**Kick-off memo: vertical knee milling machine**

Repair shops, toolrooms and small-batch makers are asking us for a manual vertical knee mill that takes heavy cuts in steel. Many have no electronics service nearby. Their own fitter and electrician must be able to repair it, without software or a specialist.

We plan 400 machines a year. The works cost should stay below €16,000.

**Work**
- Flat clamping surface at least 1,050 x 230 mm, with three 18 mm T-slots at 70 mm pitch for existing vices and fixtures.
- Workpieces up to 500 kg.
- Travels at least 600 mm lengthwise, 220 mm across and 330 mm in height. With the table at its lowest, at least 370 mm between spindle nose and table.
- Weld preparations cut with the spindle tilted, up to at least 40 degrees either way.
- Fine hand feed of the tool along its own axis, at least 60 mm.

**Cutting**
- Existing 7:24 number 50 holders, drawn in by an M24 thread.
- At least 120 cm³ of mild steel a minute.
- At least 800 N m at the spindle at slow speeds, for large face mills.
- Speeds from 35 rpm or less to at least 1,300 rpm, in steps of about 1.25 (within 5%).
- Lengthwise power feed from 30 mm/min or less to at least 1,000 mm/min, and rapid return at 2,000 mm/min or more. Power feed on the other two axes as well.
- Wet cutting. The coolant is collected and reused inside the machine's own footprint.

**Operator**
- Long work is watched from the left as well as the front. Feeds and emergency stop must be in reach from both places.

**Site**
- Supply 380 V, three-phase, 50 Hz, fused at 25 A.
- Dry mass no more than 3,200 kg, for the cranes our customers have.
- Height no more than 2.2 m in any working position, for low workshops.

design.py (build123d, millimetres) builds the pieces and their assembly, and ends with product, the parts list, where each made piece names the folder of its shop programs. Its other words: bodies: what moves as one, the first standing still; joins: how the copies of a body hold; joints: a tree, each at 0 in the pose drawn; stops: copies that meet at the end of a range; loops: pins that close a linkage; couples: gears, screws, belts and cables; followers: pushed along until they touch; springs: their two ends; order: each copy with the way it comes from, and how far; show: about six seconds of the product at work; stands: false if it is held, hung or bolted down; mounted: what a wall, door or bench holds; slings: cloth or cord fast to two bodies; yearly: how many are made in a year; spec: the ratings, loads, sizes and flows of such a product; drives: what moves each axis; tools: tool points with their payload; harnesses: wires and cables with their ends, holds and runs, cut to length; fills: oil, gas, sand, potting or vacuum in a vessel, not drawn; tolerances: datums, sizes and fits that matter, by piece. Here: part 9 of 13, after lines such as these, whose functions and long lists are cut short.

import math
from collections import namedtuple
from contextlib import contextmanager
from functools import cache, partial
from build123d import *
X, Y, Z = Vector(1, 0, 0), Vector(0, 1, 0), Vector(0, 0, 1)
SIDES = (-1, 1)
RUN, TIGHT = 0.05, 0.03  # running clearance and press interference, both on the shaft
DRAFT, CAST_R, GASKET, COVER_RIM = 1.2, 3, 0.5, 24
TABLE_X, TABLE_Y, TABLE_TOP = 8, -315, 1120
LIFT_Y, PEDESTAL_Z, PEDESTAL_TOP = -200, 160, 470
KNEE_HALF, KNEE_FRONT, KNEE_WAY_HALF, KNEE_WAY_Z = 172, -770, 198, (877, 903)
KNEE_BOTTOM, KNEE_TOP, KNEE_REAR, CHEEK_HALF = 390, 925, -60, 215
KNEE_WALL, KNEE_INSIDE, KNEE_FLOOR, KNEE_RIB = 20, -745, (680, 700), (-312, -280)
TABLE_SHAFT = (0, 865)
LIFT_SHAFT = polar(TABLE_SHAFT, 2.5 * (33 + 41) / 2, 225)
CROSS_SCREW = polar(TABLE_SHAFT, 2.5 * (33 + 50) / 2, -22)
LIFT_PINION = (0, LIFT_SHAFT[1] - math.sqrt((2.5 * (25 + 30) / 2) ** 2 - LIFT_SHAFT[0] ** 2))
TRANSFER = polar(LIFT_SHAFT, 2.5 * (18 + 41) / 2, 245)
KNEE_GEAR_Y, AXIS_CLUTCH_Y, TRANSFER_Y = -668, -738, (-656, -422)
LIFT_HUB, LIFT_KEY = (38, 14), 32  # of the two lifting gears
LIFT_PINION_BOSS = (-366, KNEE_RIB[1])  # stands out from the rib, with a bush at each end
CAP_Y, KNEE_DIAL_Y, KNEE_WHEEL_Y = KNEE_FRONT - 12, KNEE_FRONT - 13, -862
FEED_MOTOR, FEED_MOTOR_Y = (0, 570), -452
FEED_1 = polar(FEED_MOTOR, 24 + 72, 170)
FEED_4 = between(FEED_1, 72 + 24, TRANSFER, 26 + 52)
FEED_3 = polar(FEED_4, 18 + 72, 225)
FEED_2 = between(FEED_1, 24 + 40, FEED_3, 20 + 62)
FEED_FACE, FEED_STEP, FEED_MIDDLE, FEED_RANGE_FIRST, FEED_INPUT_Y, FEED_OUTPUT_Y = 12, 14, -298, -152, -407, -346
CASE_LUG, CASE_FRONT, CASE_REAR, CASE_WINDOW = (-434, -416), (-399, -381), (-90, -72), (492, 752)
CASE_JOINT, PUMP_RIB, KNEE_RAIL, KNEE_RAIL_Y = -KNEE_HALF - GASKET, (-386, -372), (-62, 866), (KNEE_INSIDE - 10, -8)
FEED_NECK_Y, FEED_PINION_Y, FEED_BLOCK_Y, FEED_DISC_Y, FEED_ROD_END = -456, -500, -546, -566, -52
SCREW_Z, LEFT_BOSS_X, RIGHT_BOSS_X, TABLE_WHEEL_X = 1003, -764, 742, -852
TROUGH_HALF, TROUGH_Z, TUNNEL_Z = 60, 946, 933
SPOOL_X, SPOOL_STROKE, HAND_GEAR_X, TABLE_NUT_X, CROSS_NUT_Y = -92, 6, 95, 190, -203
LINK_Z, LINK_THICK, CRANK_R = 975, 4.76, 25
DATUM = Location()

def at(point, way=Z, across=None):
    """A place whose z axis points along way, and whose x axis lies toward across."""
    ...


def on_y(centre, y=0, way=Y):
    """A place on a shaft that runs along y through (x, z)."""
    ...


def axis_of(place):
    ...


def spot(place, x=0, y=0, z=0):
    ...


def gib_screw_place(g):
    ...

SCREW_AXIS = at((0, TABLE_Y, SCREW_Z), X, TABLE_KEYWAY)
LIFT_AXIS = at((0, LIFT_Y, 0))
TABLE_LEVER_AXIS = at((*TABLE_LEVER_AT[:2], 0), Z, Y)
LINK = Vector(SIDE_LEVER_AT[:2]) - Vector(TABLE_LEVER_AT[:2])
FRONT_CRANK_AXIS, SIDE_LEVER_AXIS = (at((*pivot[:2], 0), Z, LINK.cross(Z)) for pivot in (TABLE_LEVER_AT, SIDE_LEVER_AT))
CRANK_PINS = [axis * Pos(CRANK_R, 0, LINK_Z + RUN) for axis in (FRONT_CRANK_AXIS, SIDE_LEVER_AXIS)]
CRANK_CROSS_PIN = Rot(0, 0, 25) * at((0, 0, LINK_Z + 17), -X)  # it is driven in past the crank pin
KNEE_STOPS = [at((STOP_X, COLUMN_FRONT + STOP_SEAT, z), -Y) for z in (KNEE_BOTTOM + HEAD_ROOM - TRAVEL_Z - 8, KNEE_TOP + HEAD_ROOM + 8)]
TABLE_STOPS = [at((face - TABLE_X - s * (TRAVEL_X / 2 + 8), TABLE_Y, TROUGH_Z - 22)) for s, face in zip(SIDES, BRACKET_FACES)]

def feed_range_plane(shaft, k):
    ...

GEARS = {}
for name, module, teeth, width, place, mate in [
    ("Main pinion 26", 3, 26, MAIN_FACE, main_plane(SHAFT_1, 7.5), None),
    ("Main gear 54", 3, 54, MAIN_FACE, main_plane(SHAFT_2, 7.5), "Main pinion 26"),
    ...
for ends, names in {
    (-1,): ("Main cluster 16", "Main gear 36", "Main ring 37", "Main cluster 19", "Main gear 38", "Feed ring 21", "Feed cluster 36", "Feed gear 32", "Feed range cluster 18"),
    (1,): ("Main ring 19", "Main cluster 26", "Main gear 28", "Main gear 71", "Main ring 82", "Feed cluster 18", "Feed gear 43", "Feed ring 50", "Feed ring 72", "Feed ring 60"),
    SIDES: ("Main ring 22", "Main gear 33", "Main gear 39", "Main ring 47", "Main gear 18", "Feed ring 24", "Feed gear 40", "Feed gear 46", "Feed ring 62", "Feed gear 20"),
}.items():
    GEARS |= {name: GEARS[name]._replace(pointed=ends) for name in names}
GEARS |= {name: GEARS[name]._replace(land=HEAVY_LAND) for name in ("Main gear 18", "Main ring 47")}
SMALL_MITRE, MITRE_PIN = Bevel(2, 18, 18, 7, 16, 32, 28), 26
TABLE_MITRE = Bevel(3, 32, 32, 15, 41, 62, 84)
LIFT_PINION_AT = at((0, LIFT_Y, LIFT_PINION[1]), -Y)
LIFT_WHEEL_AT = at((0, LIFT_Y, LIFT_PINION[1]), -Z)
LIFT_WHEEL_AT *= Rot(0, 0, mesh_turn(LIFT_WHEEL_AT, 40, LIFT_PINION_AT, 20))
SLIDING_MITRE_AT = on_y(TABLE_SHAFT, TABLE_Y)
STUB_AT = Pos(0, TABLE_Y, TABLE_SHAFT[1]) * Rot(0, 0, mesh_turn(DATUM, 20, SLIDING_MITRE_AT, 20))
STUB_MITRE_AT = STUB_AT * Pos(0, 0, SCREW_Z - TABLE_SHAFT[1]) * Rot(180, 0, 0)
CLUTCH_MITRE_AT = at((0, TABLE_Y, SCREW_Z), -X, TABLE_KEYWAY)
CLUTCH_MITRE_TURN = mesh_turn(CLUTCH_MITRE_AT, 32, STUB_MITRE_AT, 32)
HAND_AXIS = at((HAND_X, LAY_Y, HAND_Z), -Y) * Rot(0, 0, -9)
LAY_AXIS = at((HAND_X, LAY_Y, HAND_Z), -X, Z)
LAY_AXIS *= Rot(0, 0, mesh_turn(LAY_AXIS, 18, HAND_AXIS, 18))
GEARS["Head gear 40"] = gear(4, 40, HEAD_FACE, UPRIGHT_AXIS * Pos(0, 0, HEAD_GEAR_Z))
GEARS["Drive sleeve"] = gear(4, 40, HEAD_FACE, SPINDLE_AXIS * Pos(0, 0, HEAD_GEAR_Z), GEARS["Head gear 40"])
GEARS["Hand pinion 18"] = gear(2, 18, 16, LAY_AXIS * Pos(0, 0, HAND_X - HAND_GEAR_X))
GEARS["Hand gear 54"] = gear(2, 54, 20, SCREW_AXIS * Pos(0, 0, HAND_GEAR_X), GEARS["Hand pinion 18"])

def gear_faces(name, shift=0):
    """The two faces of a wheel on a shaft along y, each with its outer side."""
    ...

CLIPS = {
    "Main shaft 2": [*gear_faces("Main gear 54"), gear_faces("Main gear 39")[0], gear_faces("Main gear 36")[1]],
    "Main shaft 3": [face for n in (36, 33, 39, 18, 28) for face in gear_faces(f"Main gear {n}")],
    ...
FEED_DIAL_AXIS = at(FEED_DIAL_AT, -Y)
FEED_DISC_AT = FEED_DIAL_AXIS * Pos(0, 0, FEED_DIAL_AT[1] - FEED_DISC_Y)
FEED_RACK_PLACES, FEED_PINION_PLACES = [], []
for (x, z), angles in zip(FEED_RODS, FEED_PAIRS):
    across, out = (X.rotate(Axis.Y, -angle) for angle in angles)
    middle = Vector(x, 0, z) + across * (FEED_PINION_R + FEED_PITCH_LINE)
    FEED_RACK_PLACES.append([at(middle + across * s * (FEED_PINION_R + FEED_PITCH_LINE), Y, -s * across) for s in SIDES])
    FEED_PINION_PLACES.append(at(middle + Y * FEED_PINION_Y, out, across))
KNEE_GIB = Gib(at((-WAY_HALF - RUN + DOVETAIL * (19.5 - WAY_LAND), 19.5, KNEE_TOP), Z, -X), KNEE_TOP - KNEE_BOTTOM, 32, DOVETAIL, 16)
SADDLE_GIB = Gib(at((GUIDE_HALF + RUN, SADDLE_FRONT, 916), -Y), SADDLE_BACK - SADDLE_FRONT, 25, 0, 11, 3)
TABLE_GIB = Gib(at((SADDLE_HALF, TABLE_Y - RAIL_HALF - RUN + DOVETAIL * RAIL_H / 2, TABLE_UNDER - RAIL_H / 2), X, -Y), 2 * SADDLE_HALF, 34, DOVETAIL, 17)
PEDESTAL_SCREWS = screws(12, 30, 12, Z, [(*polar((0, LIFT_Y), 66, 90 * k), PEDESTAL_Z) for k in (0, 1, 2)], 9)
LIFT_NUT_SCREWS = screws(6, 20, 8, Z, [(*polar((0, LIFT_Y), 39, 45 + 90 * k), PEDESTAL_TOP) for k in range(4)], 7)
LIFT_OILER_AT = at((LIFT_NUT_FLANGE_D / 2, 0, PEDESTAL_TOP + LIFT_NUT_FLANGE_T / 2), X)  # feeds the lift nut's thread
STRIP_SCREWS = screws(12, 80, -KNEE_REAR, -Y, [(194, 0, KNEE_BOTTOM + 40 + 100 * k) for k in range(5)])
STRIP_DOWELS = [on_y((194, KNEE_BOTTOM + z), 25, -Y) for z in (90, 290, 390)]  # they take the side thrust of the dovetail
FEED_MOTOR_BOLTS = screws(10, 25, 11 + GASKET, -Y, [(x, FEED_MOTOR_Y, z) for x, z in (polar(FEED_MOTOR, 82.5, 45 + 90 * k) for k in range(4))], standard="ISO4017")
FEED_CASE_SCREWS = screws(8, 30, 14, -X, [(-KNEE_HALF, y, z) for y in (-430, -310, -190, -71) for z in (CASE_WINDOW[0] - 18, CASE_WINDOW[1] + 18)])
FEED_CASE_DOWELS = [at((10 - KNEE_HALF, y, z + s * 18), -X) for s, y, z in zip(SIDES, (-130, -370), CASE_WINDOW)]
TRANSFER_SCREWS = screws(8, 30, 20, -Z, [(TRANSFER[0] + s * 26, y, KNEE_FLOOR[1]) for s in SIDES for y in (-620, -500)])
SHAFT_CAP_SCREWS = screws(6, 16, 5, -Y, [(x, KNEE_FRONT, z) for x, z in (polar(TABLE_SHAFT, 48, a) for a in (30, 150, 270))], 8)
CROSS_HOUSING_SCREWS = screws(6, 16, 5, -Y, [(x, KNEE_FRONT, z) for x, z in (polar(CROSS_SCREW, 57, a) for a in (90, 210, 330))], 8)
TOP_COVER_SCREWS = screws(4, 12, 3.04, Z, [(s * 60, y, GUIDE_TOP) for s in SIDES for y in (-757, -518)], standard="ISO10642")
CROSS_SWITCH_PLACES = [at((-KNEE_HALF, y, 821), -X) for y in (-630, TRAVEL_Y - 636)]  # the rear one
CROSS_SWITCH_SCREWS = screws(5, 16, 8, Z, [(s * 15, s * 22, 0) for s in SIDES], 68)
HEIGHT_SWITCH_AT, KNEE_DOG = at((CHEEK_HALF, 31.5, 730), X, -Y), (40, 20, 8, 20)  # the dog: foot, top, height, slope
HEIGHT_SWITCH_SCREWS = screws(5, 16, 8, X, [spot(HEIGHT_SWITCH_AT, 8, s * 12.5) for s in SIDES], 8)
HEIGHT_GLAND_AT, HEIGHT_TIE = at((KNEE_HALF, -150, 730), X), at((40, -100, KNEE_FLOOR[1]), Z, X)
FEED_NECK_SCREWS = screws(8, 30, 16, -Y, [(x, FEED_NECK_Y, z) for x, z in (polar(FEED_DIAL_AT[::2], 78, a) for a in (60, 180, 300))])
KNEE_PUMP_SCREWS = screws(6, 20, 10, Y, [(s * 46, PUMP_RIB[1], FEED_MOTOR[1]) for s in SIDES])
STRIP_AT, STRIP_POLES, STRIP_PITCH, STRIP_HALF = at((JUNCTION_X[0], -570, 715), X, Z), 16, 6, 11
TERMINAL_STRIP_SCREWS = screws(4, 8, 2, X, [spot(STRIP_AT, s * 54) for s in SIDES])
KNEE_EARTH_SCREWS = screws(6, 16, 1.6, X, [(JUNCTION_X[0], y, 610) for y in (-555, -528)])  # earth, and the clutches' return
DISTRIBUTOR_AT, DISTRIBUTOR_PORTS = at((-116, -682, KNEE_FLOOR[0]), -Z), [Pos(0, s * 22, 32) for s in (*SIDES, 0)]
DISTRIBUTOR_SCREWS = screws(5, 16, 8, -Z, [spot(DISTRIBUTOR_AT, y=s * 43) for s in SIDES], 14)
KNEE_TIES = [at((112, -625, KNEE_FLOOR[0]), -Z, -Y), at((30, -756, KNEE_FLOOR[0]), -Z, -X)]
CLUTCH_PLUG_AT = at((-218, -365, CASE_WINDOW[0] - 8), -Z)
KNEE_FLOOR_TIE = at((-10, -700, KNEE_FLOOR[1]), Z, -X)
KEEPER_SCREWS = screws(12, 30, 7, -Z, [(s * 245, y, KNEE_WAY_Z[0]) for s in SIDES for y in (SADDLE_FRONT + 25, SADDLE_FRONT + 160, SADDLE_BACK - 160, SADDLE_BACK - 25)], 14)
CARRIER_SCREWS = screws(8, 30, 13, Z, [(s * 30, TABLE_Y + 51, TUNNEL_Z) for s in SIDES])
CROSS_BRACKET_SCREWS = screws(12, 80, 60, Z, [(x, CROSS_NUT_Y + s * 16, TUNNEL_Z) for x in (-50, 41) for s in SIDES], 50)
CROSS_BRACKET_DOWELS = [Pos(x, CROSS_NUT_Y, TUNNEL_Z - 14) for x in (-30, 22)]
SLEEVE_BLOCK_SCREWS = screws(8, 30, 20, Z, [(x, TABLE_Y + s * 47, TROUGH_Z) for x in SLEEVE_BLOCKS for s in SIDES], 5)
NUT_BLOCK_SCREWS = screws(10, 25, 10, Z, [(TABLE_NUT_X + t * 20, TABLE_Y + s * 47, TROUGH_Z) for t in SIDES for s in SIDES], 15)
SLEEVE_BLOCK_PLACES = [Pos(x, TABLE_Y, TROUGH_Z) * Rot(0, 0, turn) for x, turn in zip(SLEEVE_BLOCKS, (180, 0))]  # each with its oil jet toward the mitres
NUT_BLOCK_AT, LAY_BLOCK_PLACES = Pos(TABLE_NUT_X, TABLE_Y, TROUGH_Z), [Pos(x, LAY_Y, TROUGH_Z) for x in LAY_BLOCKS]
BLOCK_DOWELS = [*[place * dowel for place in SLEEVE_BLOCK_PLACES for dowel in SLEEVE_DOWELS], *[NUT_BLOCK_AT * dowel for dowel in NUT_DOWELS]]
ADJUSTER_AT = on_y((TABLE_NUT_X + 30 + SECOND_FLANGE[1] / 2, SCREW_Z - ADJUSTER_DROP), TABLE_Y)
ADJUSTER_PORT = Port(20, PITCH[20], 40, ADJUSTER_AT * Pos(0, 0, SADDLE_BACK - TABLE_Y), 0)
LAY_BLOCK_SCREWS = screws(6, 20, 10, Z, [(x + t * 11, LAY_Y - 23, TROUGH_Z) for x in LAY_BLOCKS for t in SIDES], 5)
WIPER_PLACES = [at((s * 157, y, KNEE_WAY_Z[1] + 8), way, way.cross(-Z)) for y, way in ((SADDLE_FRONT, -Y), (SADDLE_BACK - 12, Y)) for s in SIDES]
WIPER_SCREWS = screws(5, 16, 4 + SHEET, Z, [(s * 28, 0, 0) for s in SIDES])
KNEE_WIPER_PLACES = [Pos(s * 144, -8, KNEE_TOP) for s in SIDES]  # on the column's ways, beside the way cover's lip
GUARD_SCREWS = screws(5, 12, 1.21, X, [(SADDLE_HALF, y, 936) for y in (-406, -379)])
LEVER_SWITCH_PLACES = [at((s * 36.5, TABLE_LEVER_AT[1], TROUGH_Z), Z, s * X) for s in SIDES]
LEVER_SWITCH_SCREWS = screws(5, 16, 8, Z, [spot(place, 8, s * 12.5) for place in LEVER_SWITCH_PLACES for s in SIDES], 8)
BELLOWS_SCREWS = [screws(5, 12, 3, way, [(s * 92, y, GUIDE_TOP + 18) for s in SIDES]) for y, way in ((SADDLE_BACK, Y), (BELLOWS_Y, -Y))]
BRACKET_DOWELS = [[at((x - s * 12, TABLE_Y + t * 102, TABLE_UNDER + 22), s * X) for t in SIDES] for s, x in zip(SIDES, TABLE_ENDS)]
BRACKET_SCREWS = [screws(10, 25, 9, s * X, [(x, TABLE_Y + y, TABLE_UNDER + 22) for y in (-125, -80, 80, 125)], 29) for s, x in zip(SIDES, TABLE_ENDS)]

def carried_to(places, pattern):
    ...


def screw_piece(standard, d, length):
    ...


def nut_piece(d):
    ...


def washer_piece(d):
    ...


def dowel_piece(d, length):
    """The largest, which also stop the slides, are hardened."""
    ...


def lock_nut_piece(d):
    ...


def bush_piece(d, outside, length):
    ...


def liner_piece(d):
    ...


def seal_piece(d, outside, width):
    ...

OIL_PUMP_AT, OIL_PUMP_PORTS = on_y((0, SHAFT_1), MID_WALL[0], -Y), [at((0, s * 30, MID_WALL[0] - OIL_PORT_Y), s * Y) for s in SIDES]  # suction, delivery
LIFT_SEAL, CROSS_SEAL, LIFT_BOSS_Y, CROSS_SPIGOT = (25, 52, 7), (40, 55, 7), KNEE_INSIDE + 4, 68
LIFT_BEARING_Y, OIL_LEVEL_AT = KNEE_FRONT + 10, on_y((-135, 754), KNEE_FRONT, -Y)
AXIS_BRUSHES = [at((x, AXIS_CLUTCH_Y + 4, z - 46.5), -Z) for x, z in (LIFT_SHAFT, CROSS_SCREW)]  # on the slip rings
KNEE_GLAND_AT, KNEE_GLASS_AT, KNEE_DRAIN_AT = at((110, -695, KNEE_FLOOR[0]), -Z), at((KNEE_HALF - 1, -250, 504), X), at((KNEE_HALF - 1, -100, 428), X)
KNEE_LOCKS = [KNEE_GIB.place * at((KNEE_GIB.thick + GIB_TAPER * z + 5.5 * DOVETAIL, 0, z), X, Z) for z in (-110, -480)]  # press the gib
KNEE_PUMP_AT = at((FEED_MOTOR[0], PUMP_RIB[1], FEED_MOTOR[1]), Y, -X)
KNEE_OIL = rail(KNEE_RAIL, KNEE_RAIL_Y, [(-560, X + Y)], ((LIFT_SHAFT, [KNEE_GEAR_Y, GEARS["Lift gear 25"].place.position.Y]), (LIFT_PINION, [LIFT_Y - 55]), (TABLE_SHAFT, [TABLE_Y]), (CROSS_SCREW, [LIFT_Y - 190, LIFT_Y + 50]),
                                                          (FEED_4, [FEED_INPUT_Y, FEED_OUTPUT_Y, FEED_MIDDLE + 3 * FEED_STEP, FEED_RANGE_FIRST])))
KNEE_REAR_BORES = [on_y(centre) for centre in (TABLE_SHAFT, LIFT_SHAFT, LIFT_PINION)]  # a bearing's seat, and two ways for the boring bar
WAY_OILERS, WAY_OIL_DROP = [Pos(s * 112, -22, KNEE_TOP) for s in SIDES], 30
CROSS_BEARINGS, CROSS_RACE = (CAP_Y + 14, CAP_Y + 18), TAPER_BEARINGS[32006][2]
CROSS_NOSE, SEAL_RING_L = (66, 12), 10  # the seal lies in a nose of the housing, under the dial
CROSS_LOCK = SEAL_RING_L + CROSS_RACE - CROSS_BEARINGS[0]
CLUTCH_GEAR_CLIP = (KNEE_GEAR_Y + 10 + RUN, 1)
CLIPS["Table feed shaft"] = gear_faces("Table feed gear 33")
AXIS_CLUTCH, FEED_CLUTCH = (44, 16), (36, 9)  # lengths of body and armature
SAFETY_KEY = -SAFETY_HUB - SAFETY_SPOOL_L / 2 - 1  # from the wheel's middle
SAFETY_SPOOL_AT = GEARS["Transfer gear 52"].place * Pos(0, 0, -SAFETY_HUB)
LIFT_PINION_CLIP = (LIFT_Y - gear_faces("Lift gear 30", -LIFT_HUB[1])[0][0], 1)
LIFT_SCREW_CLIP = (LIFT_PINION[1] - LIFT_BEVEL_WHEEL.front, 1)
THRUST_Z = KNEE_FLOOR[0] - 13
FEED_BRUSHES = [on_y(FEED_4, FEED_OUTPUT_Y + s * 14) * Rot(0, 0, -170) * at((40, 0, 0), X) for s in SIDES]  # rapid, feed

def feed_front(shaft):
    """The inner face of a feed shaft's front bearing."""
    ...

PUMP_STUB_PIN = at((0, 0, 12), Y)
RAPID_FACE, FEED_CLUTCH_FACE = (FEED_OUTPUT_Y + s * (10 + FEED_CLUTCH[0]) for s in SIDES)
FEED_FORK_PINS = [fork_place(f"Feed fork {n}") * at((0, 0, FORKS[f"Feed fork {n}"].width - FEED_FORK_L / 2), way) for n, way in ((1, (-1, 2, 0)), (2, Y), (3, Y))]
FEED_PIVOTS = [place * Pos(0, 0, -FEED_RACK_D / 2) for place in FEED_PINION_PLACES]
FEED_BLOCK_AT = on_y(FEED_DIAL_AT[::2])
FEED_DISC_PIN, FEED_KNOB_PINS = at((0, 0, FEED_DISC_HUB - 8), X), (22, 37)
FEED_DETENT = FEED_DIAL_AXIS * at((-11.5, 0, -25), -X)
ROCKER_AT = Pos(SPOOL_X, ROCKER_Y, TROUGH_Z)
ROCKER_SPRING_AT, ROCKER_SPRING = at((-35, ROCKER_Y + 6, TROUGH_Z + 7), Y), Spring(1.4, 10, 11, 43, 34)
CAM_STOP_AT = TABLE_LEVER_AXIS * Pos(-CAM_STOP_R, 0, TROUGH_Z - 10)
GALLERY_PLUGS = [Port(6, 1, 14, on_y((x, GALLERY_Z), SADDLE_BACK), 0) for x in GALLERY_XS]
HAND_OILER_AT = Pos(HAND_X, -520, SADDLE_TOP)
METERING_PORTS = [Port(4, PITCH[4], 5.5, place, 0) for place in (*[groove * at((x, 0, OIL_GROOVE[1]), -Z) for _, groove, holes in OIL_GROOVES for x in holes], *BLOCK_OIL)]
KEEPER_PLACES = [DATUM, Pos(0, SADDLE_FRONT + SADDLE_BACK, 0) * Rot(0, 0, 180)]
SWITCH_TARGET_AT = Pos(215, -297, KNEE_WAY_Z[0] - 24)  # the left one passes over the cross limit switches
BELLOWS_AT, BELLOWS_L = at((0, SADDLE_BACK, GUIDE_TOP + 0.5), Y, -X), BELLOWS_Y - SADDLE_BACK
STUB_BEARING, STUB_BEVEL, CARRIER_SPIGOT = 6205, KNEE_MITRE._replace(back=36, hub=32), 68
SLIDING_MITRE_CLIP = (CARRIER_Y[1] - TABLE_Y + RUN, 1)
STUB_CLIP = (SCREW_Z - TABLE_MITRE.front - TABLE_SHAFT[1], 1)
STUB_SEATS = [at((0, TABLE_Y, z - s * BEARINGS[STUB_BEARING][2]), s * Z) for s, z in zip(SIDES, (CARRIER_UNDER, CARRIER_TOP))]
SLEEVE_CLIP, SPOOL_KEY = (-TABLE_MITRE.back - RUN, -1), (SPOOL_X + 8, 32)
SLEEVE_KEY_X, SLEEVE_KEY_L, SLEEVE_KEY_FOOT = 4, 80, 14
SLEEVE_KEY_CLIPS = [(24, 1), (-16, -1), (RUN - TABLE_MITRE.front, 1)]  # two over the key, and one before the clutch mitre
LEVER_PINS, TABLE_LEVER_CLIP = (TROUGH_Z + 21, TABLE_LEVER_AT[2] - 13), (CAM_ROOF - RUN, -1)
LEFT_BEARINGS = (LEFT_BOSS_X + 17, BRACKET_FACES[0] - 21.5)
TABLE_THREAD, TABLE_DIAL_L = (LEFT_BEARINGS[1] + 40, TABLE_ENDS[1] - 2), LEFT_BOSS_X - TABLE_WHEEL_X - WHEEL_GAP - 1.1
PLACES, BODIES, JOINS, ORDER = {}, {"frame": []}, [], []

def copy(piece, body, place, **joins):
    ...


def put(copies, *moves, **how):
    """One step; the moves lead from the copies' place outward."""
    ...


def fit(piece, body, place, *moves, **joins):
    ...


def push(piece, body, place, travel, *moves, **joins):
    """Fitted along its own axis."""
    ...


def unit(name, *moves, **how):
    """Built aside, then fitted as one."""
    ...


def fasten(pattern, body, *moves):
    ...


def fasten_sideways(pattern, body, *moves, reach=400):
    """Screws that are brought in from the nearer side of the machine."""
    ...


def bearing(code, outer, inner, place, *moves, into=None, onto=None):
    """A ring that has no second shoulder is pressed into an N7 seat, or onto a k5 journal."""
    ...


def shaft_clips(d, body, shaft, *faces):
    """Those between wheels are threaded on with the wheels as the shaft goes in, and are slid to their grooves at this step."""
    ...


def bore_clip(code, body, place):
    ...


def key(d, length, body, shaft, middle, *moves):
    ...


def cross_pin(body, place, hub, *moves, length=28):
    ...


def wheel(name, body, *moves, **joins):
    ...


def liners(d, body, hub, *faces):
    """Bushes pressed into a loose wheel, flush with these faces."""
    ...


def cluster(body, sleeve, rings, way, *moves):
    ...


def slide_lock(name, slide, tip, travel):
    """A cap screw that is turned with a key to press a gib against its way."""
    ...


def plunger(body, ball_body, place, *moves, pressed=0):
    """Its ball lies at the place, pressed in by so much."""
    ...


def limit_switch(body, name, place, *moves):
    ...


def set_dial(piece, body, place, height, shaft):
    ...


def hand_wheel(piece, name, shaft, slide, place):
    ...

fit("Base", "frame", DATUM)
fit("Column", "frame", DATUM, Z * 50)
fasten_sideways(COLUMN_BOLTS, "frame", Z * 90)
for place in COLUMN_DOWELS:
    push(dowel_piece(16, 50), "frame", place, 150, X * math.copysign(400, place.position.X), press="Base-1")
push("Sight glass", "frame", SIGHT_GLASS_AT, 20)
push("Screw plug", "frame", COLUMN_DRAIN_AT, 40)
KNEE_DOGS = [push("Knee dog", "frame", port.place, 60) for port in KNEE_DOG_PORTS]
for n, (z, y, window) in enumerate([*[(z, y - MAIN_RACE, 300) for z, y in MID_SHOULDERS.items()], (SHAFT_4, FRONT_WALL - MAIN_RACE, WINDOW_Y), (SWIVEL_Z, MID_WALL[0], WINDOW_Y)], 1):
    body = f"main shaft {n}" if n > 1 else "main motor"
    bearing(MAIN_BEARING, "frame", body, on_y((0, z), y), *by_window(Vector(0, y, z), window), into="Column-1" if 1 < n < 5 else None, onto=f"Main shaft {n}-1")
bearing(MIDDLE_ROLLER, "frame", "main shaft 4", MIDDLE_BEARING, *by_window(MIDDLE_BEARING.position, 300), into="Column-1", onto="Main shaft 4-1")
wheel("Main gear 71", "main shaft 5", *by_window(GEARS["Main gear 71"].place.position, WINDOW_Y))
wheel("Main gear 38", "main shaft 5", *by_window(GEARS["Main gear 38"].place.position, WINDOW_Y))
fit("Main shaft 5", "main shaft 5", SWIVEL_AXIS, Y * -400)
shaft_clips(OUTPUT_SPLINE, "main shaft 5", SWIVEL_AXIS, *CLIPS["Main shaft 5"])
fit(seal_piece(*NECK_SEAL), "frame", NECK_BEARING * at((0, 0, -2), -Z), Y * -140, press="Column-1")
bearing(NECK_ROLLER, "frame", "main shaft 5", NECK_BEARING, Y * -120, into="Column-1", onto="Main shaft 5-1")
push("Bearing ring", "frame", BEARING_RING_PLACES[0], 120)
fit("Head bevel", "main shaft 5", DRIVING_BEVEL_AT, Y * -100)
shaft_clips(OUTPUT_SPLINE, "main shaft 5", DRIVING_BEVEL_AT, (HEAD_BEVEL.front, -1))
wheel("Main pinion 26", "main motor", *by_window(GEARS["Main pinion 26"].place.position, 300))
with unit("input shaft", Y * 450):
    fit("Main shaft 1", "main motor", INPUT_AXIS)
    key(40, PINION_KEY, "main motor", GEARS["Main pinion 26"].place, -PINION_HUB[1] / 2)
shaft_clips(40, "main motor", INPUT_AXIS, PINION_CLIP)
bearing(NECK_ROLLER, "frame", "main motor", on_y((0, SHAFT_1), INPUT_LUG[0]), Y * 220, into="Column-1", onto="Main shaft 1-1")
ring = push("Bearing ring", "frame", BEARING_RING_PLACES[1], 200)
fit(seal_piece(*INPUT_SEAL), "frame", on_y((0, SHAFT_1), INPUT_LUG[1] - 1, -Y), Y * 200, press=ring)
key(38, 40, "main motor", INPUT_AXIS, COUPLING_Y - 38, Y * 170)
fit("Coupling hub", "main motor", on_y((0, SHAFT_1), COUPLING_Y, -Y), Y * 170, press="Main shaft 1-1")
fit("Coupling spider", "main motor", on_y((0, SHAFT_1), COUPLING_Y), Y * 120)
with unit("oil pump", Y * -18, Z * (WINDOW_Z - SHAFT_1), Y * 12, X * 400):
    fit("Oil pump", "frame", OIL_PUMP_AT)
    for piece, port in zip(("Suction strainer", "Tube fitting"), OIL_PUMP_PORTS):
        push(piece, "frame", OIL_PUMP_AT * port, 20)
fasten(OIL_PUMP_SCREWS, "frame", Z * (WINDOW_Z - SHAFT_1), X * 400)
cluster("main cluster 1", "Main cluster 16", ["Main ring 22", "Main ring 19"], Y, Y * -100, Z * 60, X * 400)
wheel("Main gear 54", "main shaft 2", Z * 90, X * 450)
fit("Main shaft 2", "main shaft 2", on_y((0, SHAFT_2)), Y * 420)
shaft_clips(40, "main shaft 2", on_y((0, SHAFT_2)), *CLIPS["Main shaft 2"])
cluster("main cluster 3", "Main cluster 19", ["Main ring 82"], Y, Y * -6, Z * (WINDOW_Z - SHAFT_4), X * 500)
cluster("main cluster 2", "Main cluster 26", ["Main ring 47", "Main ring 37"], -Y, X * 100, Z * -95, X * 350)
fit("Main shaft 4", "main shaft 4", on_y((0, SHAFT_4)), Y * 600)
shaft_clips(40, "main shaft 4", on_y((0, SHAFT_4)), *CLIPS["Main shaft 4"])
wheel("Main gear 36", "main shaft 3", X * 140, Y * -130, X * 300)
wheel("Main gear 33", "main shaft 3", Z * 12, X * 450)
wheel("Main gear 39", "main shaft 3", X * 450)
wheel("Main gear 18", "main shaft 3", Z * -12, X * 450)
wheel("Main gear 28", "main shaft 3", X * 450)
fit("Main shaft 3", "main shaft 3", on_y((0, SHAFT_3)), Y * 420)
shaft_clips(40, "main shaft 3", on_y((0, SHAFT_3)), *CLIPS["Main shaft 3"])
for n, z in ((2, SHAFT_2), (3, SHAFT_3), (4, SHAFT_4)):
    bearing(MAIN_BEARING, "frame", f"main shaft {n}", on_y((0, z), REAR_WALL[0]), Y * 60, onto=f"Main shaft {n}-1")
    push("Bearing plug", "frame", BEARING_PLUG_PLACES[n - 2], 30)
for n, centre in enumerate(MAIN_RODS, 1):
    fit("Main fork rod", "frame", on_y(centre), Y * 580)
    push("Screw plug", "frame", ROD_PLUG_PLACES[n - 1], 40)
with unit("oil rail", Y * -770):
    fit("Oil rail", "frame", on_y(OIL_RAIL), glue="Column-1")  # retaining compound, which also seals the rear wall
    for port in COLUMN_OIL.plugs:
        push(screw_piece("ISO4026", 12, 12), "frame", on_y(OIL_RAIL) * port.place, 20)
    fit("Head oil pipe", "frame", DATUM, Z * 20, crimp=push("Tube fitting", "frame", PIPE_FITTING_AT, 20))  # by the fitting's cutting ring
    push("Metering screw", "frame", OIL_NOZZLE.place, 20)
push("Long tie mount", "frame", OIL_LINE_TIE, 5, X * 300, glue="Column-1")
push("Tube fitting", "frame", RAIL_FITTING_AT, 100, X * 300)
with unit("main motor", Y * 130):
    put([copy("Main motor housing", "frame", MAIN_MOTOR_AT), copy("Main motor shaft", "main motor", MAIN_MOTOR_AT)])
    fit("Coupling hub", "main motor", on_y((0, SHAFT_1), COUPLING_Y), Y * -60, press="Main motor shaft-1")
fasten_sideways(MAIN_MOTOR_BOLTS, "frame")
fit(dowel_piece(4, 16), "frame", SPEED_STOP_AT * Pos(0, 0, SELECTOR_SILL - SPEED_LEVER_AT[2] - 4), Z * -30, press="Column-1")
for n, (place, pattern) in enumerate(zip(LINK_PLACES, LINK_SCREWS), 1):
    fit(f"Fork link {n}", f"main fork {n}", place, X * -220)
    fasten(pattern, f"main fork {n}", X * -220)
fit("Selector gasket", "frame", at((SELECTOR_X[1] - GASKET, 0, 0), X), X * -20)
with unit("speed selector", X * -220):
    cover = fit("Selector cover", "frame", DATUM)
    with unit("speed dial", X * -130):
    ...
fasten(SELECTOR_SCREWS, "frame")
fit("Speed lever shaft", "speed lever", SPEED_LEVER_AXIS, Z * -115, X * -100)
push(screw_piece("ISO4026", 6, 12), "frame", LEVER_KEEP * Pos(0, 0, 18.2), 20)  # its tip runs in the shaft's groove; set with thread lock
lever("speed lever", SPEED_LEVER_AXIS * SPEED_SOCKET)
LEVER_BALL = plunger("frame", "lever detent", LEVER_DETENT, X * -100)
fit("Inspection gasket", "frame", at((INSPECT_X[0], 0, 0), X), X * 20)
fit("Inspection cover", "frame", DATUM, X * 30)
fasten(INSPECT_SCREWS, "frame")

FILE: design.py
# Knee: built aside with its drives, hooked on the column's ways from the left, and closed by the strip and the gib
with unit("knee", X * -28, Y * -60, Y * -500):
    fit("Knee", "knee", DATUM)
    push("Tie mount", "knee", KNEE_FLOOR_TIE, 100, Y * 110, Z * 200, glue="Knee-1")
    push("Tie mount", "knee", HEIGHT_TIE, 260, glue="Knee-1")
    fit(bush_piece(25, 32, 32), "knee", on_y(LIFT_PINION, KNEE_RIB[0]), Y * 50, Z * 200, press="Knee-1")
    fit(bush_piece(25, 32, 32), "knee", on_y(LIFT_SHAFT, KNEE_RIB[0]), Y * 50, X * 60, Z * 200, press="Knee-1")
    fit(bush_piece(25, 32, 32), "knee", on_y(LIFT_PINION, LIFT_PINION_BOSS[0]), Y * -40, Z * 200, press="Knee-1")
    fit(liner_piece(40), "knee", LIFT_AXIS * Pos(0, 0, KNEE_FLOOR[0]), Z * 260, press="Knee-1")
    with unit("transfer shaft", Y * -36, Z * 10, X * -TRANSFER[0], Z * 135, Y * 226, Z * 150):
        fit("Transfer bracket", "knee", DATUM)
        bearing(6004, "knee", "transfer shaft", on_y(TRANSFER, TRANSFER_Y[0]), Y * -30, into="Transfer bracket-1")
        bearing(6004, "knee", "transfer shaft", on_y(TRANSFER, TRANSFER_Y[1], -Y), Y * 30, into="Transfer bracket-1")
        wheel("Transfer shaft", "transfer shaft", Y * -340)
        push("Safety spring", "transfer shaft", on_y(TRANSFER, TRANSFER_Y[1]), 100)
        key(20, 28, "transfer shaft", GEARS["Transfer gear 52"].place, SAFETY_KEY)
        push("Safety spool", "safety spool", SAFETY_SPOOL_AT, 70)
        wheel("Transfer gear 52", "transfer gear", Y * 40)
        shaft_clips(20, "transfer shaft", GEARS["Transfer gear 52"].place, (8, 1))
    fasten(TRANSFER_SCREWS, "knee", Z * -250)
    fit("Lift bevel pinion", "lift pinion", LIFT_PINION_AT, Y * 138, Z * 200)
    key(25, LIFT_KEY, "lift pinion", GEARS["Lift gear 30"].place, -LIFT_HUB[1] / 2, Z * 200)
    wheel("Lift gear 30", "lift pinion", Y * -40, Z * 220)
    shaft_clips(25, "lift pinion", LIFT_PINION_AT, LIFT_PINION_CLIP)
    fit("Lift bevel wheel", "lift screw", LIFT_WHEEL_AT, Y * 35, Z * 230)
    LIFT_SCREW_AT = at((0, LIFT_Y, 0), Z, LIFT_WHEEL_AT.x_axis.direction)
    put([copy("Thrust bearing shaft washer", "lift screw", LIFT_AXIS * Pos(0, 0, THRUST_Z)), copy("Thrust bearing housing washer", "knee", LIFT_AXIS * Pos(0, 0, THRUST_Z + 9))], Z * -320)
    fit("Lift screw", "lift screw", LIFT_SCREW_AT, Z * -400)
    shaft_clips(40, "lift screw", LIFT_SCREW_AT, LIFT_SCREW_CLIP)

    CROSS_AXIS = at((CROSS_SCREW[0], 0, CROSS_SCREW[1]), -Y, (1, 0, 4))
    for body, name, centre, across in (("cross screw", "Cross clutch gear 50", CROSS_SCREW, CROSS_AXIS.x_axis.direction), ("lift shaft", "Lift clutch gear 41", LIFT_SHAFT, X)):
        free = name.lower()[:-3]
        way_out = [Vector(-12, 0, -18), X * (12 - centre[0]), Y * 115] if centre == CROSS_SCREW else [Z * 20, Y * 115, X * -centre[0]]
        with unit(f"{body} clutch", *way_out, Z * 230):
            hub = wheel(name, free)
            liners(40, free, hub, on_y(centre, KNEE_GEAR_Y + 10))
            put([copy("Axis clutch body", body, at((centre[0], AXIS_CLUTCH_Y, centre[1]), Y, across)),
                 copy("Axis clutch armature", free, on_y(centre, AXIS_CLUTCH_Y + AXIS_CLUTCH[0]), press=hub)], Y * -40)
    wheel("Lift gear 25", "lift shaft", Vector(-8, 0, 3), Z * 36, Y * -25, X * 45, Z * 150)
    with unit("lift shaft", Y * -520):
        fit("Lift shaft", "lift shaft", on_y(LIFT_SHAFT))
        key(40, 32, "lift shaft", on_y(LIFT_SHAFT), AXIS_CLUTCH_Y + 22)
        key(25, LIFT_KEY, "lift shaft", GEARS["Lift gear 25"].place, -LIFT_HUB[1] / 2)
    shaft_clips(40, "lift shaft", on_y(LIFT_SHAFT), CLUTCH_GEAR_CLIP)
    bearing(6205, "knee", "lift shaft", on_y(LIFT_SHAFT, LIFT_BEARING_Y), Y * -170)
    bore_clip(6205, "knee", on_y(LIFT_SHAFT, LIFT_BEARING_Y + 15, -Y))
    shaft_clips(25, "lift shaft", on_y(LIFT_SHAFT), (LIFT_BEARING_Y, -1), gear_faces("Lift gear 25")[1])

    fit(seal_piece(*LIFT_SEAL), "knee", on_y(LIFT_SHAFT, KNEE_FRONT), Y * -170, press="Knee-1")
    with unit("cross nut", Z * 13, X * -65, Z * 160):
        fit("Cross nut bracket", "saddle", DATUM)
        push("Cross nut", "saddle", on_y(CROSS_SCREW, CROSS_NUT_Y), -80, press="Cross nut bracket-1")
        shaft_clips(55, "saddle", on_y(CROSS_SCREW, CROSS_NUT_Y), (30, 1))
    with unit("cross screw", Y * -740):
        fit("Cross screw", "cross screw", CROSS_AXIS)
        key(40, 32, "cross screw", CROSS_AXIS, -AXIS_CLUTCH_Y - 22)
    shaft_clips(40, "cross screw", on_y(CROSS_SCREW), CLUTCH_GEAR_CLIP)
    with unit("cross housing", Y * -170):
        fit("Cross housing", "knee", DATUM)
        for y, way in zip(CROSS_BEARINGS, (-Y, Y)):
            bearing(32006, "knee", "cross screw", on_y(CROSS_SCREW, y, way), way * 30, into="Cross housing-1")
    fasten(CROSS_HOUSING_SCREWS, "knee")  # on flange sealant, as is the shaft cap
    push("Cross screw sleeve", "cross screw", CROSS_AXIS * Pos(0, 0, CROSS_LOCK - SEAL_RING_L), 130)
    fit(seal_piece(*CROSS_SEAL), "knee", on_y(CROSS_SCREW, CAP_Y - CROSS_NOSE[1]), Y * -130, press="Cross housing-1")
    push(lock_nut_piece(30), "cross screw", CROSS_AXIS * Pos(0, 0, CROSS_LOCK), 130)

    bearing(6004, "knee", "table feed shaft", on_y(TABLE_SHAFT, KNEE_REAR), Y * -50, Z * 100, into="Knee-1")
    with unit("bevel carrier", Z * 130):
        fit("Bevel carrier", "saddle", DATUM)
        for place, journal in zip(STUB_SEATS, ("Stub shaft-1", None)):
            bearing(STUB_BEARING, "saddle", "stub shaft", place, axis_of(place) * 90, into="Bevel carrier-1", onto=journal)
        fit("Stub shaft", "stub shaft", STUB_AT, Z * -150)
        with unit("sliding mitre", Y * 70):
            fit("Sliding mitre", "sliding mitre", SLIDING_MITRE_AT)
            push("Carrier bush", "saddle", SLIDING_MITRE_AT, 50, press="Bevel carrier-1")
            shaft_clips(40, "sliding mitre", SLIDING_MITRE_AT, SLIDING_MITRE_CLIP)
    wheel("Table feed gear 33", "table feed shaft", Y * 70, Z * 120)
    fit("Table feed shaft", "table feed shaft", on_y(TABLE_SHAFT), Y * -750)
    shaft_clips(25, "table feed shaft", on_y(TABLE_SHAFT), *CLIPS["Table feed shaft"])
    bearing(6004, "knee", "table feed shaft", on_y(TABLE_SHAFT, KNEE_FRONT), Y * -40, into="Knee-1")
    for place in KNEE_REAR_BORES:
        push("End seal", "knee", place * Pos(0, 0, -10), 30, press="Knee-1")
    fit("Shaft cap", "knee", DATUM, Y * -30)
    fasten(SHAFT_CAP_SCREWS, "knee")
    with unit("knee oil rail", Y * 770):
        fit("Knee oil rail", "knee", on_y(KNEE_RAIL), glue="Knee-1")
        for port in KNEE_OIL.plugs:
            push(screw_piece("ISO4026", 12, 12), "knee", on_y(KNEE_RAIL) * port.place, 20)
    KNEE_RAIL_FITTING = on_y(KNEE_RAIL) * KNEE_OIL.ports[0].place
    push("Tube fitting", "knee", KNEE_RAIL_FITTING, 10, X * 10, Z * 120)
    with unit("knee oil pump", Z * 40, X * -260):
        fit("Oil pump", "knee", KNEE_PUMP_AT)
        for piece, port in zip(("Suction strainer", "Tube fitting"), OIL_PUMP_PORTS):
            push(piece, "knee", KNEE_PUMP_AT * port, 20)
    fasten(KNEE_PUMP_SCREWS, "knee", Y * 45, X * -260)
    for piece, place in (("Sight glass", KNEE_GLASS_AT), ("Screw plug", KNEE_DRAIN_AT), ("Cable gland M16", KNEE_GLAND_AT)):
        push(piece, "knee", place, 30)
    put([copy("Long brush", "knee", place) for place in AXIS_BRUSHES], Z * -260)
    push(screw_piece("ISO4026", 12, 12), "knee", OIL_LEVEL_AT, 20)

    apart = lambda a, b: Vector(a[0] - b[0], 0, a[1] - b[1]).normalized() * 4.5
    fit("Feed case gasket", "knee", at((CASE_JOINT, 0, 0), X), X * -60)
    with unit("feed gearbox", apart(FEED_4, TRANSFER), X * -160):
        fit("Feed case", "knee", DATUM)
        for n, shaft in enumerate((FEED_1, FEED_2, FEED_3, FEED_4), 1):
            bearing(6202, "knee", f"feed shaft {n}", on_y(shaft, feed_front(shaft) - 11), Y * 70, X * 200, into="Feed case-1", onto=f"Feed shaft {n}-1")
        cluster("feed cluster 2", "Feed cluster 36", ["Feed ring 62", "Feed ring 50"], Y, X * 220)
        cluster("feed cluster 3", "Feed range cluster 18", ["Feed ring 60"], Y, X * 220)
        fit("Feed shaft 3", "feed shaft 3", on_y(FEED_3), Y * 340)
        shaft_clips(20, "feed shaft 3", on_y(FEED_3), *CLIPS["Feed shaft 3"])
        for n in (43, 40, 46, 20, 32):
            wheel(f"Feed gear {n}", "feed shaft 2", apart(FEED_2, FEED_3), X * 160)
        fit("Feed shaft 2", "feed shaft 2", on_y(FEED_2), Y * 340)
        shaft_clips(20, "feed shaft 2", on_y(FEED_2), *CLIPS["Feed shaft 2"])
        cluster("feed cluster 1", "Feed cluster 18", ["Feed ring 24", "Feed ring 21"], -Y, apart(FEED_1, FEED_2), Z * 10, Y * 15, Z * 20, X * 260)
        for n, (pair, pin) in enumerate(zip(FEED_RACK_PLACES, FEED_FORK_PINS), 1):
            fit("Feed fork rod", f"feed fork {n}", pair[0], Y * -420)
            out = spot(pin, z=19)
            cross_pin(f"feed fork {n}", pin, f"Feed fork {n}-1", Y * (-267 - out.Y), X * 4, Z * (632 - out.Z), X * 260, length=16)
        with unit("feed clutch", apart(FEED_4, FEED_3), X * 180):
            hub = wheel("Feed sleeve 30", "feed sleeve")
            liners(20, "feed sleeve", hub, feed_range_plane(FEED_4, 3) * Pos(0, 0, FEED_FACE / 2), on_y(FEED_4, FEED_CLUTCH_FACE, -Y))
            wheel("Feed ring 72", "feed sleeve", Y * -170, press=hub)
            put([copy("Feed clutch body", "feed shaft 4", on_y(FEED_4, FEED_OUTPUT_Y + 10)), copy("Feed clutch armature", "feed sleeve", on_y(FEED_4, FEED_CLUTCH_FACE), press=hub)], Y * -30)
        wheel("Feed output 26", "feed shaft 4", X * 130)
        with unit("rapid clutch", X * 140):
            hub = wheel("Rapid gear 24", "rapid gear")
            liners(15, "rapid gear", hub, on_y(FEED_4, RAPID_FACE))
            put([copy("Rapid clutch body", "feed shaft 4", on_y(FEED_4, FEED_OUTPUT_Y - 10, -Y)), copy("Rapid clutch armature", "rapid gear", on_y(FEED_4, RAPID_FACE, -Y), press=hub)], Y * 30)
        fit("Feed shaft 4", "feed shaft 4", on_y(FEED_4), Y * 380)
        shaft_clips(20, "feed shaft 4", on_y(FEED_4), gear_faces("Feed sleeve 30", RUN)[1])
        hub = wheel("Feed gear 72", "feed shaft 1", apart(FEED_1, FEED_4), X * 130)
        fit("Feed shaft 1", "feed shaft 1", on_y(FEED_1), Y * 380)
        shaft_clips(20, "feed shaft 1", on_y(FEED_1), *CLIPS["Feed shaft 1"])
        cross_pin("feed shaft 1", GEARS["Feed gear 72"].place * at((0, 0, -12), X), hub)
        for n, shaft in enumerate((FEED_1, FEED_2, FEED_3, FEED_4), 1):
            bearing(6202, "knee", f"feed shaft {n}", on_y(shaft, CASE_REAR[0]), Y * 50, onto=f"Feed shaft {n}-1")
            bore_clip(6202, "knee", on_y(shaft, CASE_REAR[0] + 0.1))
        push("End seal", "knee", on_y(FEED_3, CASE_REAR[1]), 30, press="Feed case-1")
        for place in FEED_BRUSHES:
            push("Short brush", "knee", place, 19, Y * (-250 - place.position.Y), Z * 18, X * 200)
        push("Clutch plug", "knee", CLUTCH_PLUG_AT, 60)
        fit("Feed rack block", "knee", FEED_BLOCK_AT, Y * -150)
        for n, (pair, pinion, pivot) in enumerate(zip(FEED_RACK_PLACES, FEED_PINION_PLACES, FEED_PIVOTS), 1):
            fit("Feed counter rack", f"feed counter rack {n}", pair[1], Y * -100)
            push("Feed selector pinion", f"feed pinion {n}", pinion, 80)
            push("Pivot screw", "knee", pivot, 90)
        with unit("feed selector", Y * -150):
            fit("Feed selector shaft", "feed selector", FEED_DIAL_AXIS)
            cross_pin("feed selector", FEED_DISC_AT * FEED_DISC_PIN, push("Feed disc", "feed selector", FEED_DISC_AT, -140))
        fit("Feed neck", "knee", DATUM, Y * -320)
        for place in FEED_NECK_SCREWS.places:
            fasten(FEED_NECK_SCREWS._replace(places=[place]), "knee", place.position - spot(FEED_BLOCK_AT, z=FEED_NECK_Y))
        FEED_DIAL_BALL = plunger("knee", "feed detent", FEED_DETENT)
        for piece, z in zip(("Feed dial", "Feed knob"), FEED_KNOB_PINS):
            cross_pin("feed selector", FEED_DIAL_AXIS * at((0, 0, z), -X), push(piece, "feed selector", FEED_DIAL_AXIS, 80), X * -60)
    for place in FEED_CASE_DOWELS:
        push(dowel_piece(8, 20), "knee", place, 200, press="Knee-1")
    fasten(FEED_CASE_SCREWS, "knee")

    FEED_MOTOR_AT = on_y(FEED_MOTOR, FEED_MOTOR_Y - GASKET)
    fit("Feed motor gasket", "knee", FEED_MOTOR_AT, Y * -400)
    with unit("feed motor", Y * -400):
        put([copy("Feed motor housing", "knee", FEED_MOTOR_AT), copy("Feed motor shaft", "feed motor", FEED_MOTOR_AT)])
        hub = wheel("Feed pinion 24", "feed motor", Y * 70)
        push("Pump stub", "feed motor", GEARS["Feed pinion 24"].place, 20)
        cross_pin("feed motor", GEARS["Feed pinion 24"].place * PUMP_STUB_PIN, hub, length=40)
        push(screw_piece("ISO4026", 6, 12), "feed motor", GEARS["Feed pinion 24"].place * at((-24, 0, -20), -X), 20)
    for place in FEED_MOTOR_BOLTS.places:
        outward = (place.position - spot(FEED_MOTOR_AT, z=GASKET)).normalized()
        fasten(FEED_MOTOR_BOLTS._replace(places=[place]), "knee", outward * 20, Y * -320)

    push("Distributor", "knee", DISTRIBUTOR_AT, 300)
    fasten(DISTRIBUTOR_SCREWS, "knee", Z * -260)
    for place in KNEE_TIES:
        push("Tie mount", "knee", place, 3, X * (-place.position.X / 4), Y * -200, glue="Knee-1")
    push("Terminal strip", "knee", STRIP_AT, 120)
    fasten(TERMINAL_STRIP_SCREWS, "knee")
    put([copy(washer_piece(6), "knee", place) for place in KNEE_EARTH_SCREWS.places], X * 120)
    fasten(KNEE_EARTH_SCREWS, "knee")
    KNEE_EARTH_BOLTS = BODIES["knee"][-2:]
    fit("Knee top cover", "knee", DATUM, Z * 20)
    fasten(TOP_COVER_SCREWS, "knee")
    put([copy("Cross limit switch", "knee", place) for place in CROSS_SWITCH_PLACES], X * -300)
    fasten(carried_to(CROSS_SWITCH_PLACES, CROSS_SWITCH_SCREWS), "knee", X * -300)

    with unit("pedestal", Z * -320):
        fit("Pedestal", "frame", LIFT_AXIS)
        fit("Lift nut", "frame", LIFT_AXIS, Z * 90)
        push("Ball oiler", "frame", LIFT_AXIS * LIFT_OILER_AT, 20, press="Lift nut-1")
        fasten(LIFT_NUT_SCREWS, "frame")
fit("Knee strip", "knee", DATUM, X * 150)
fasten(STRIP_SCREWS, "knee", X * 60)
for place in STRIP_DOWELS:
    dowel = push(dowel_piece(16, 50), "knee", place, 90, X * 60, press="Knee strip-1")
    JOINS.append([dowel, "Knee-1", "press"])


def gib(piece, g, body):
    with unit(piece.lower(), axis_of(g.place) * (g.length + 5)):
        fit(piece, body, g.place)
        screw = g.place * gib_screw_place(g)
        fit("Gib screw", body, screw, (screw.position - spot(g.place, g.thick, g.rise)) * 3)


gib("Knee gib", KNEE_GIB, "knee")
for name, place in zip(("upper knee lock", "lower knee lock"), KNEE_LOCKS):
    slide_lock(name, "knee", place, 250)
fasten_sideways(PEDESTAL_SCREWS, "frame")
KNEE_STOP_PINS = [push(dowel_piece(16, 50), "frame", place, 30, press="Column-1") for place in KNEE_STOPS]
push("Cable gland M16", "knee", HEIGHT_GLAND_AT, 30)
HEIGHT_SWITCH = limit_switch("knee", "height switch", HEIGHT_SWITCH_AT, X * 100)
fasten(HEIGHT_SWITCH_SCREWS, "knee")
for place, oiler in zip(KNEE_WIPER_PLACES, WAY_OILERS):
    push("Ball oiler", "knee", oiler, 20, press="Knee-1")
    push("Wiper felt", "knee", place, 10, Y * -60)
    push("Wiper plate", "knee", place * Pos(0, 0, 4), 10, Y * -60)
fasten(carried_to(KNEE_WIPER_PLACES, WIPER_SCREWS), "knee")

# Saddle
LEVER_SWITCHES = ("forward switch", "reverse switch")

with unit("saddle", Z * 130):
    fit("Saddle", "saddle", DATUM)
    TABLE_STOP_PINS = [push(dowel_piece(16, 50), "saddle", place, 130, press="Saddle-1") for place in TABLE_STOPS]
    for s in SIDES:
        put([copy("Metering screw", "saddle", port.place) for port in METERING_PORTS if axis_of(port.place).Z * s > 0], Z * (s * 110))
    push("Rocker spring", "saddle", ROCKER_SPRING_AT, -200)
    with unit("clutch rocker", Y * -330):
        fit("Clutch rocker", "clutch rocker", ROCKER_AT)
        ROCKER_PIN = push(dowel_piece(8, 20), "clutch rocker", Pos(SPOOL_X, TABLE_Y, TROUGH_Z + 2.5), 30, press="Clutch rocker-1")
    push(dowel_piece(12, 30), "saddle", ROCKER_AT * Pos(0, 0, -16), -90, press="Saddle-1")
    CAM_STOP_PIN = fit(dowel_piece(4, 16), "saddle", CAM_STOP_AT, Z * -90, press="Saddle-1")
    fit("Clutch cam", "table lever", TABLE_LEVER_AXIS, Z * 16, Y * -130)
    fit("Lever link", "lever link", CRANK_PINS[0], LINK * 1.5)
    for body, axis, way_out in (("table lever", FRONT_CRANK_AXIS, [Z * 5, Y * -130]), ("side lever", SIDE_LEVER_AXIS, [Z * 5, Y * 12, Z * 24, Y * 20, Z * 70])):
        with unit(f"{body} crank", *way_out):
            push(dowel_piece(8, 20), body, axis * Pos(CRANK_R, 0, LINK_Z + 0.5), 30, press=fit("Lever crank", body, axis))
    push("Table lever shaft", "table lever", TABLE_LEVER_AXIS, 120)
    push("Side lever shaft", "side lever", SIDE_LEVER_AXIS, -130)
    cross_pin("table lever", FRONT_CRANK_AXIS * CRANK_CROSS_PIN, "Lever crank-1", Y * -90)
    cross_pin("side lever", SIDE_LEVER_AXIS * CRANK_CROSS_PIN * Rot(180, 0, 0), "Lever crank-2", Z * 80)
    shaft_clips(16, "table lever", TABLE_LEVER_AXIS, TABLE_LEVER_CLIP)
    cross_pin("table lever", TABLE_LEVER_AXIS * at((0, 0, LEVER_PINS[0]), -X), "Clutch cam-1", Y * -90)
    hub = fit("Small mitre", "hand shaft", HAND_AXIS, Y * 40, Z * 90)
    push("Hand shaft", "hand shaft", HAND_AXIS, 250)
    cross_pin("hand shaft", HAND_AXIS * at((0, 0, MITRE_PIN), -X), hub, Z * 80)
    with unit("lay shaft", Y * 25, Z * 110):
        fit("Lay shaft", "lay shaft", LAY_AXIS)
        cross_pin("lay shaft", LAY_AXIS * at((0, 0, MITRE_PIN), X), push("Small mitre", "lay shaft", LAY_AXIS, -30))
        put([copy("Lay block", "saddle", place) for place in LAY_BLOCK_PLACES], X * -300)
    fasten(LAY_BLOCK_SCREWS, "saddle", Z * 80)
    fit("Mitre guard", "saddle", DATUM, X * 80)
    fasten(GUARD_SCREWS, "saddle")
    push("Ball oiler", "saddle", HAND_OILER_AT, 20, press="Saddle-1")
    TABLE_SWITCHES = [limit_switch("saddle", name, place, place.x_axis.direction * 5, Y * -130) for name, place in zip(LEVER_SWITCHES, LEVER_SWITCH_PLACES)]
    fasten(LEVER_SWITCH_SCREWS, "saddle", Y * -130)
    put([copy(screw_piece("ISO4026", 6, 12), "saddle", port.place) for port in GALLERY_PLUGS], Y * 20)
    push("Backlash screw", "saddle", ADJUSTER_AT, 170)
    push(washer_piece(16), "saddle", ADJUSTER_PORT.place, 40)
    push(nut_piece(16), "saddle", ADJUSTER_PORT.place * Pos(0, 0, 3), 40)
fasten(CARRIER_SCREWS, "saddle", Z * 90)
for place in CROSS_BRACKET_DOWELS:
    push(dowel_piece(12, 30), "saddle", place, 130, press="Cross nut bracket-1")
fasten(CROSS_BRACKET_SCREWS, "saddle")
for place in KEEPER_PLACES:
    fit("Keeper strip", "saddle", place, Y * -650)
fit(dowel_piece(8, 20), "saddle", KEEPER_PLACES[1] * SWITCH_TARGET_AT, Z * -20, X * -300, press="Keeper strip-2")
fasten_sideways(KEEPER_SCREWS, "saddle")
gib("Saddle gib", SADDLE_GIB, "saddle")
for place in WIPER_PLACES:
    push("Wiper felt", "saddle", place, 30)
    push("Wiper plate", "saddle", place * Pos(0, 0, 4), 30)
    fasten(carried_to([place], WIPER_SCREWS), "saddle", axis_of(place) * 10, Z * 200)
fit("Way bellows", "saddle", BELLOWS_AT, Z * 200)
for pattern, body in zip(BELLOWS_SCREWS, ("saddle", "knee")):
    fasten(pattern, body, Z * 200)
key(25, 18, "stub shaft", STUB_AT, STUB_CLIP[0] - 10.5, Z * 110)
fit("Stub mitre", "stub shaft", STUB_MITRE_AT, Z * 110)
shaft_clips(25, "stub shaft", STUB_AT, STUB_CLIP)
for place in BLOCK_DOWELS:
    push(dowel_piece(8, 20), "saddle", place, 110, press="Saddle-1")
with unit("screw sleeve", Z * 110):
    fit("Screw sleeve", "screw sleeve", SCREW_AXIS)
    push("Sleeve key", "screw sleeve", SCREW_AXIS * at((SLEEVE_KEY_FOOT, 0, SLEEVE_KEY_X), X, Z), 50)
    shaft_clips(55, "screw sleeve", SCREW_AXIS, *SLEEVE_KEY_CLIPS)
    with unit("clutch mitre", X * -110):
        hub = fit("Clutch mitre", "clutch mitre", CLUTCH_MITRE_AT * Rot(0, 0, CLUTCH_MITRE_TURN))
        liners(55, "clutch mitre", hub, CLUTCH_MITRE_AT * at((0, 0, TABLE_MITRE.front), -Z))
    shaft_clips(55, "screw sleeve", SCREW_AXIS, SLEEVE_CLIP)
    key(55, SPOOL_KEY[1], "screw sleeve", SCREW_AXIS, SPOOL_KEY[0])
    fit("Clutch spool", "clutch spool", SCREW_AXIS * Pos(0, 0, SPOOL_X), X * -80)
    for s, place in zip(SIDES, SLEEVE_BLOCK_PLACES):
        fit("Sleeve block", "saddle", place, X * (s * 60))
    wheel("Hand gear 54", "screw sleeve", X * 30, press="Screw sleeve-1")
cross_pin("lay shaft", GEARS["Hand pinion 18"].place * at((0, 0, -14), X), wheel("Hand pinion 18", "lay shaft", X * -32, Z * 90), Z * 60)
fasten(SLEEVE_BLOCK_SCREWS, "saddle", Z * 80)
with unit("table nut", Z * 110):
    fit("Table nut block", "saddle", NUT_BLOCK_AT)
    push("Table nut", "saddle", SCREW_AXIS * Pos(0, 0, TABLE_NUT_X), -80, press="Table nut block-1")
    push("Backlash nut", "saddle", at((TABLE_NUT_X, TABLE_Y, SCREW_Z), X, -Z), 80)
fasten(NUT_BLOCK_SCREWS, "saddle", Z * 80)

# Table
TABLE_SCREW_AT = SCREW_AXIS * Rot(180, 0, 0)
fit("Table", "table", DATUM, X * -1150)
gib("Table gib", TABLE_GIB, "saddle")
for place in sum(BRACKET_DOWELS, []):
    push(dowel_piece(8, 20), "table", place, 30, press="Table-1")
fit("Table screw", "table screw", TABLE_SCREW_AT, X * -1450)
with unit("left bracket", X * -260):
    fit("Left table bracket", "table", DATUM)
    for x, way in zip(LEFT_BEARINGS, (-X, X)):
        bearing(32006, "table", "table screw", at((x, TABLE_Y, SCREW_Z), way), way * 40, into="Left table bracket-1")
fasten(BRACKET_SCREWS[0], "table")
push(lock_nut_piece(30), "table screw", TABLE_SCREW_AT * Pos(0, 0, -LEFT_BOSS_X), 130)
set_dial("Table dial", "table screw", TABLE_SCREW_AT * Pos(0, 0, 1 - LEFT_BOSS_X), (33 + TABLE_DIAL_L) / 2, 28)
hand_wheel("Table handwheel", "table wheel", "table screw", "table", TABLE_SCREW_AT * Pos(0, 0, -TABLE_WHEEL_X))
fit("Right table bracket", "table", DATUM, X * 100)
fasten(BRACKET_SCREWS[1], "table")
bearing(6205, "table", "table screw", SCREW_AXIS * Pos(0, 0, RIGHT_BOSS_X - 8), X * 40, into="Right table bracket-1")
shaft_clips(25, "table screw", SCREW_AXIS, (RIGHT_BOSS_X + 7, 1))
push("Screw end cap", "table", SCREW_AXIS * Pos(0, 0, RIGHT_BOSS_X), 30, press="Right table bracket-1")
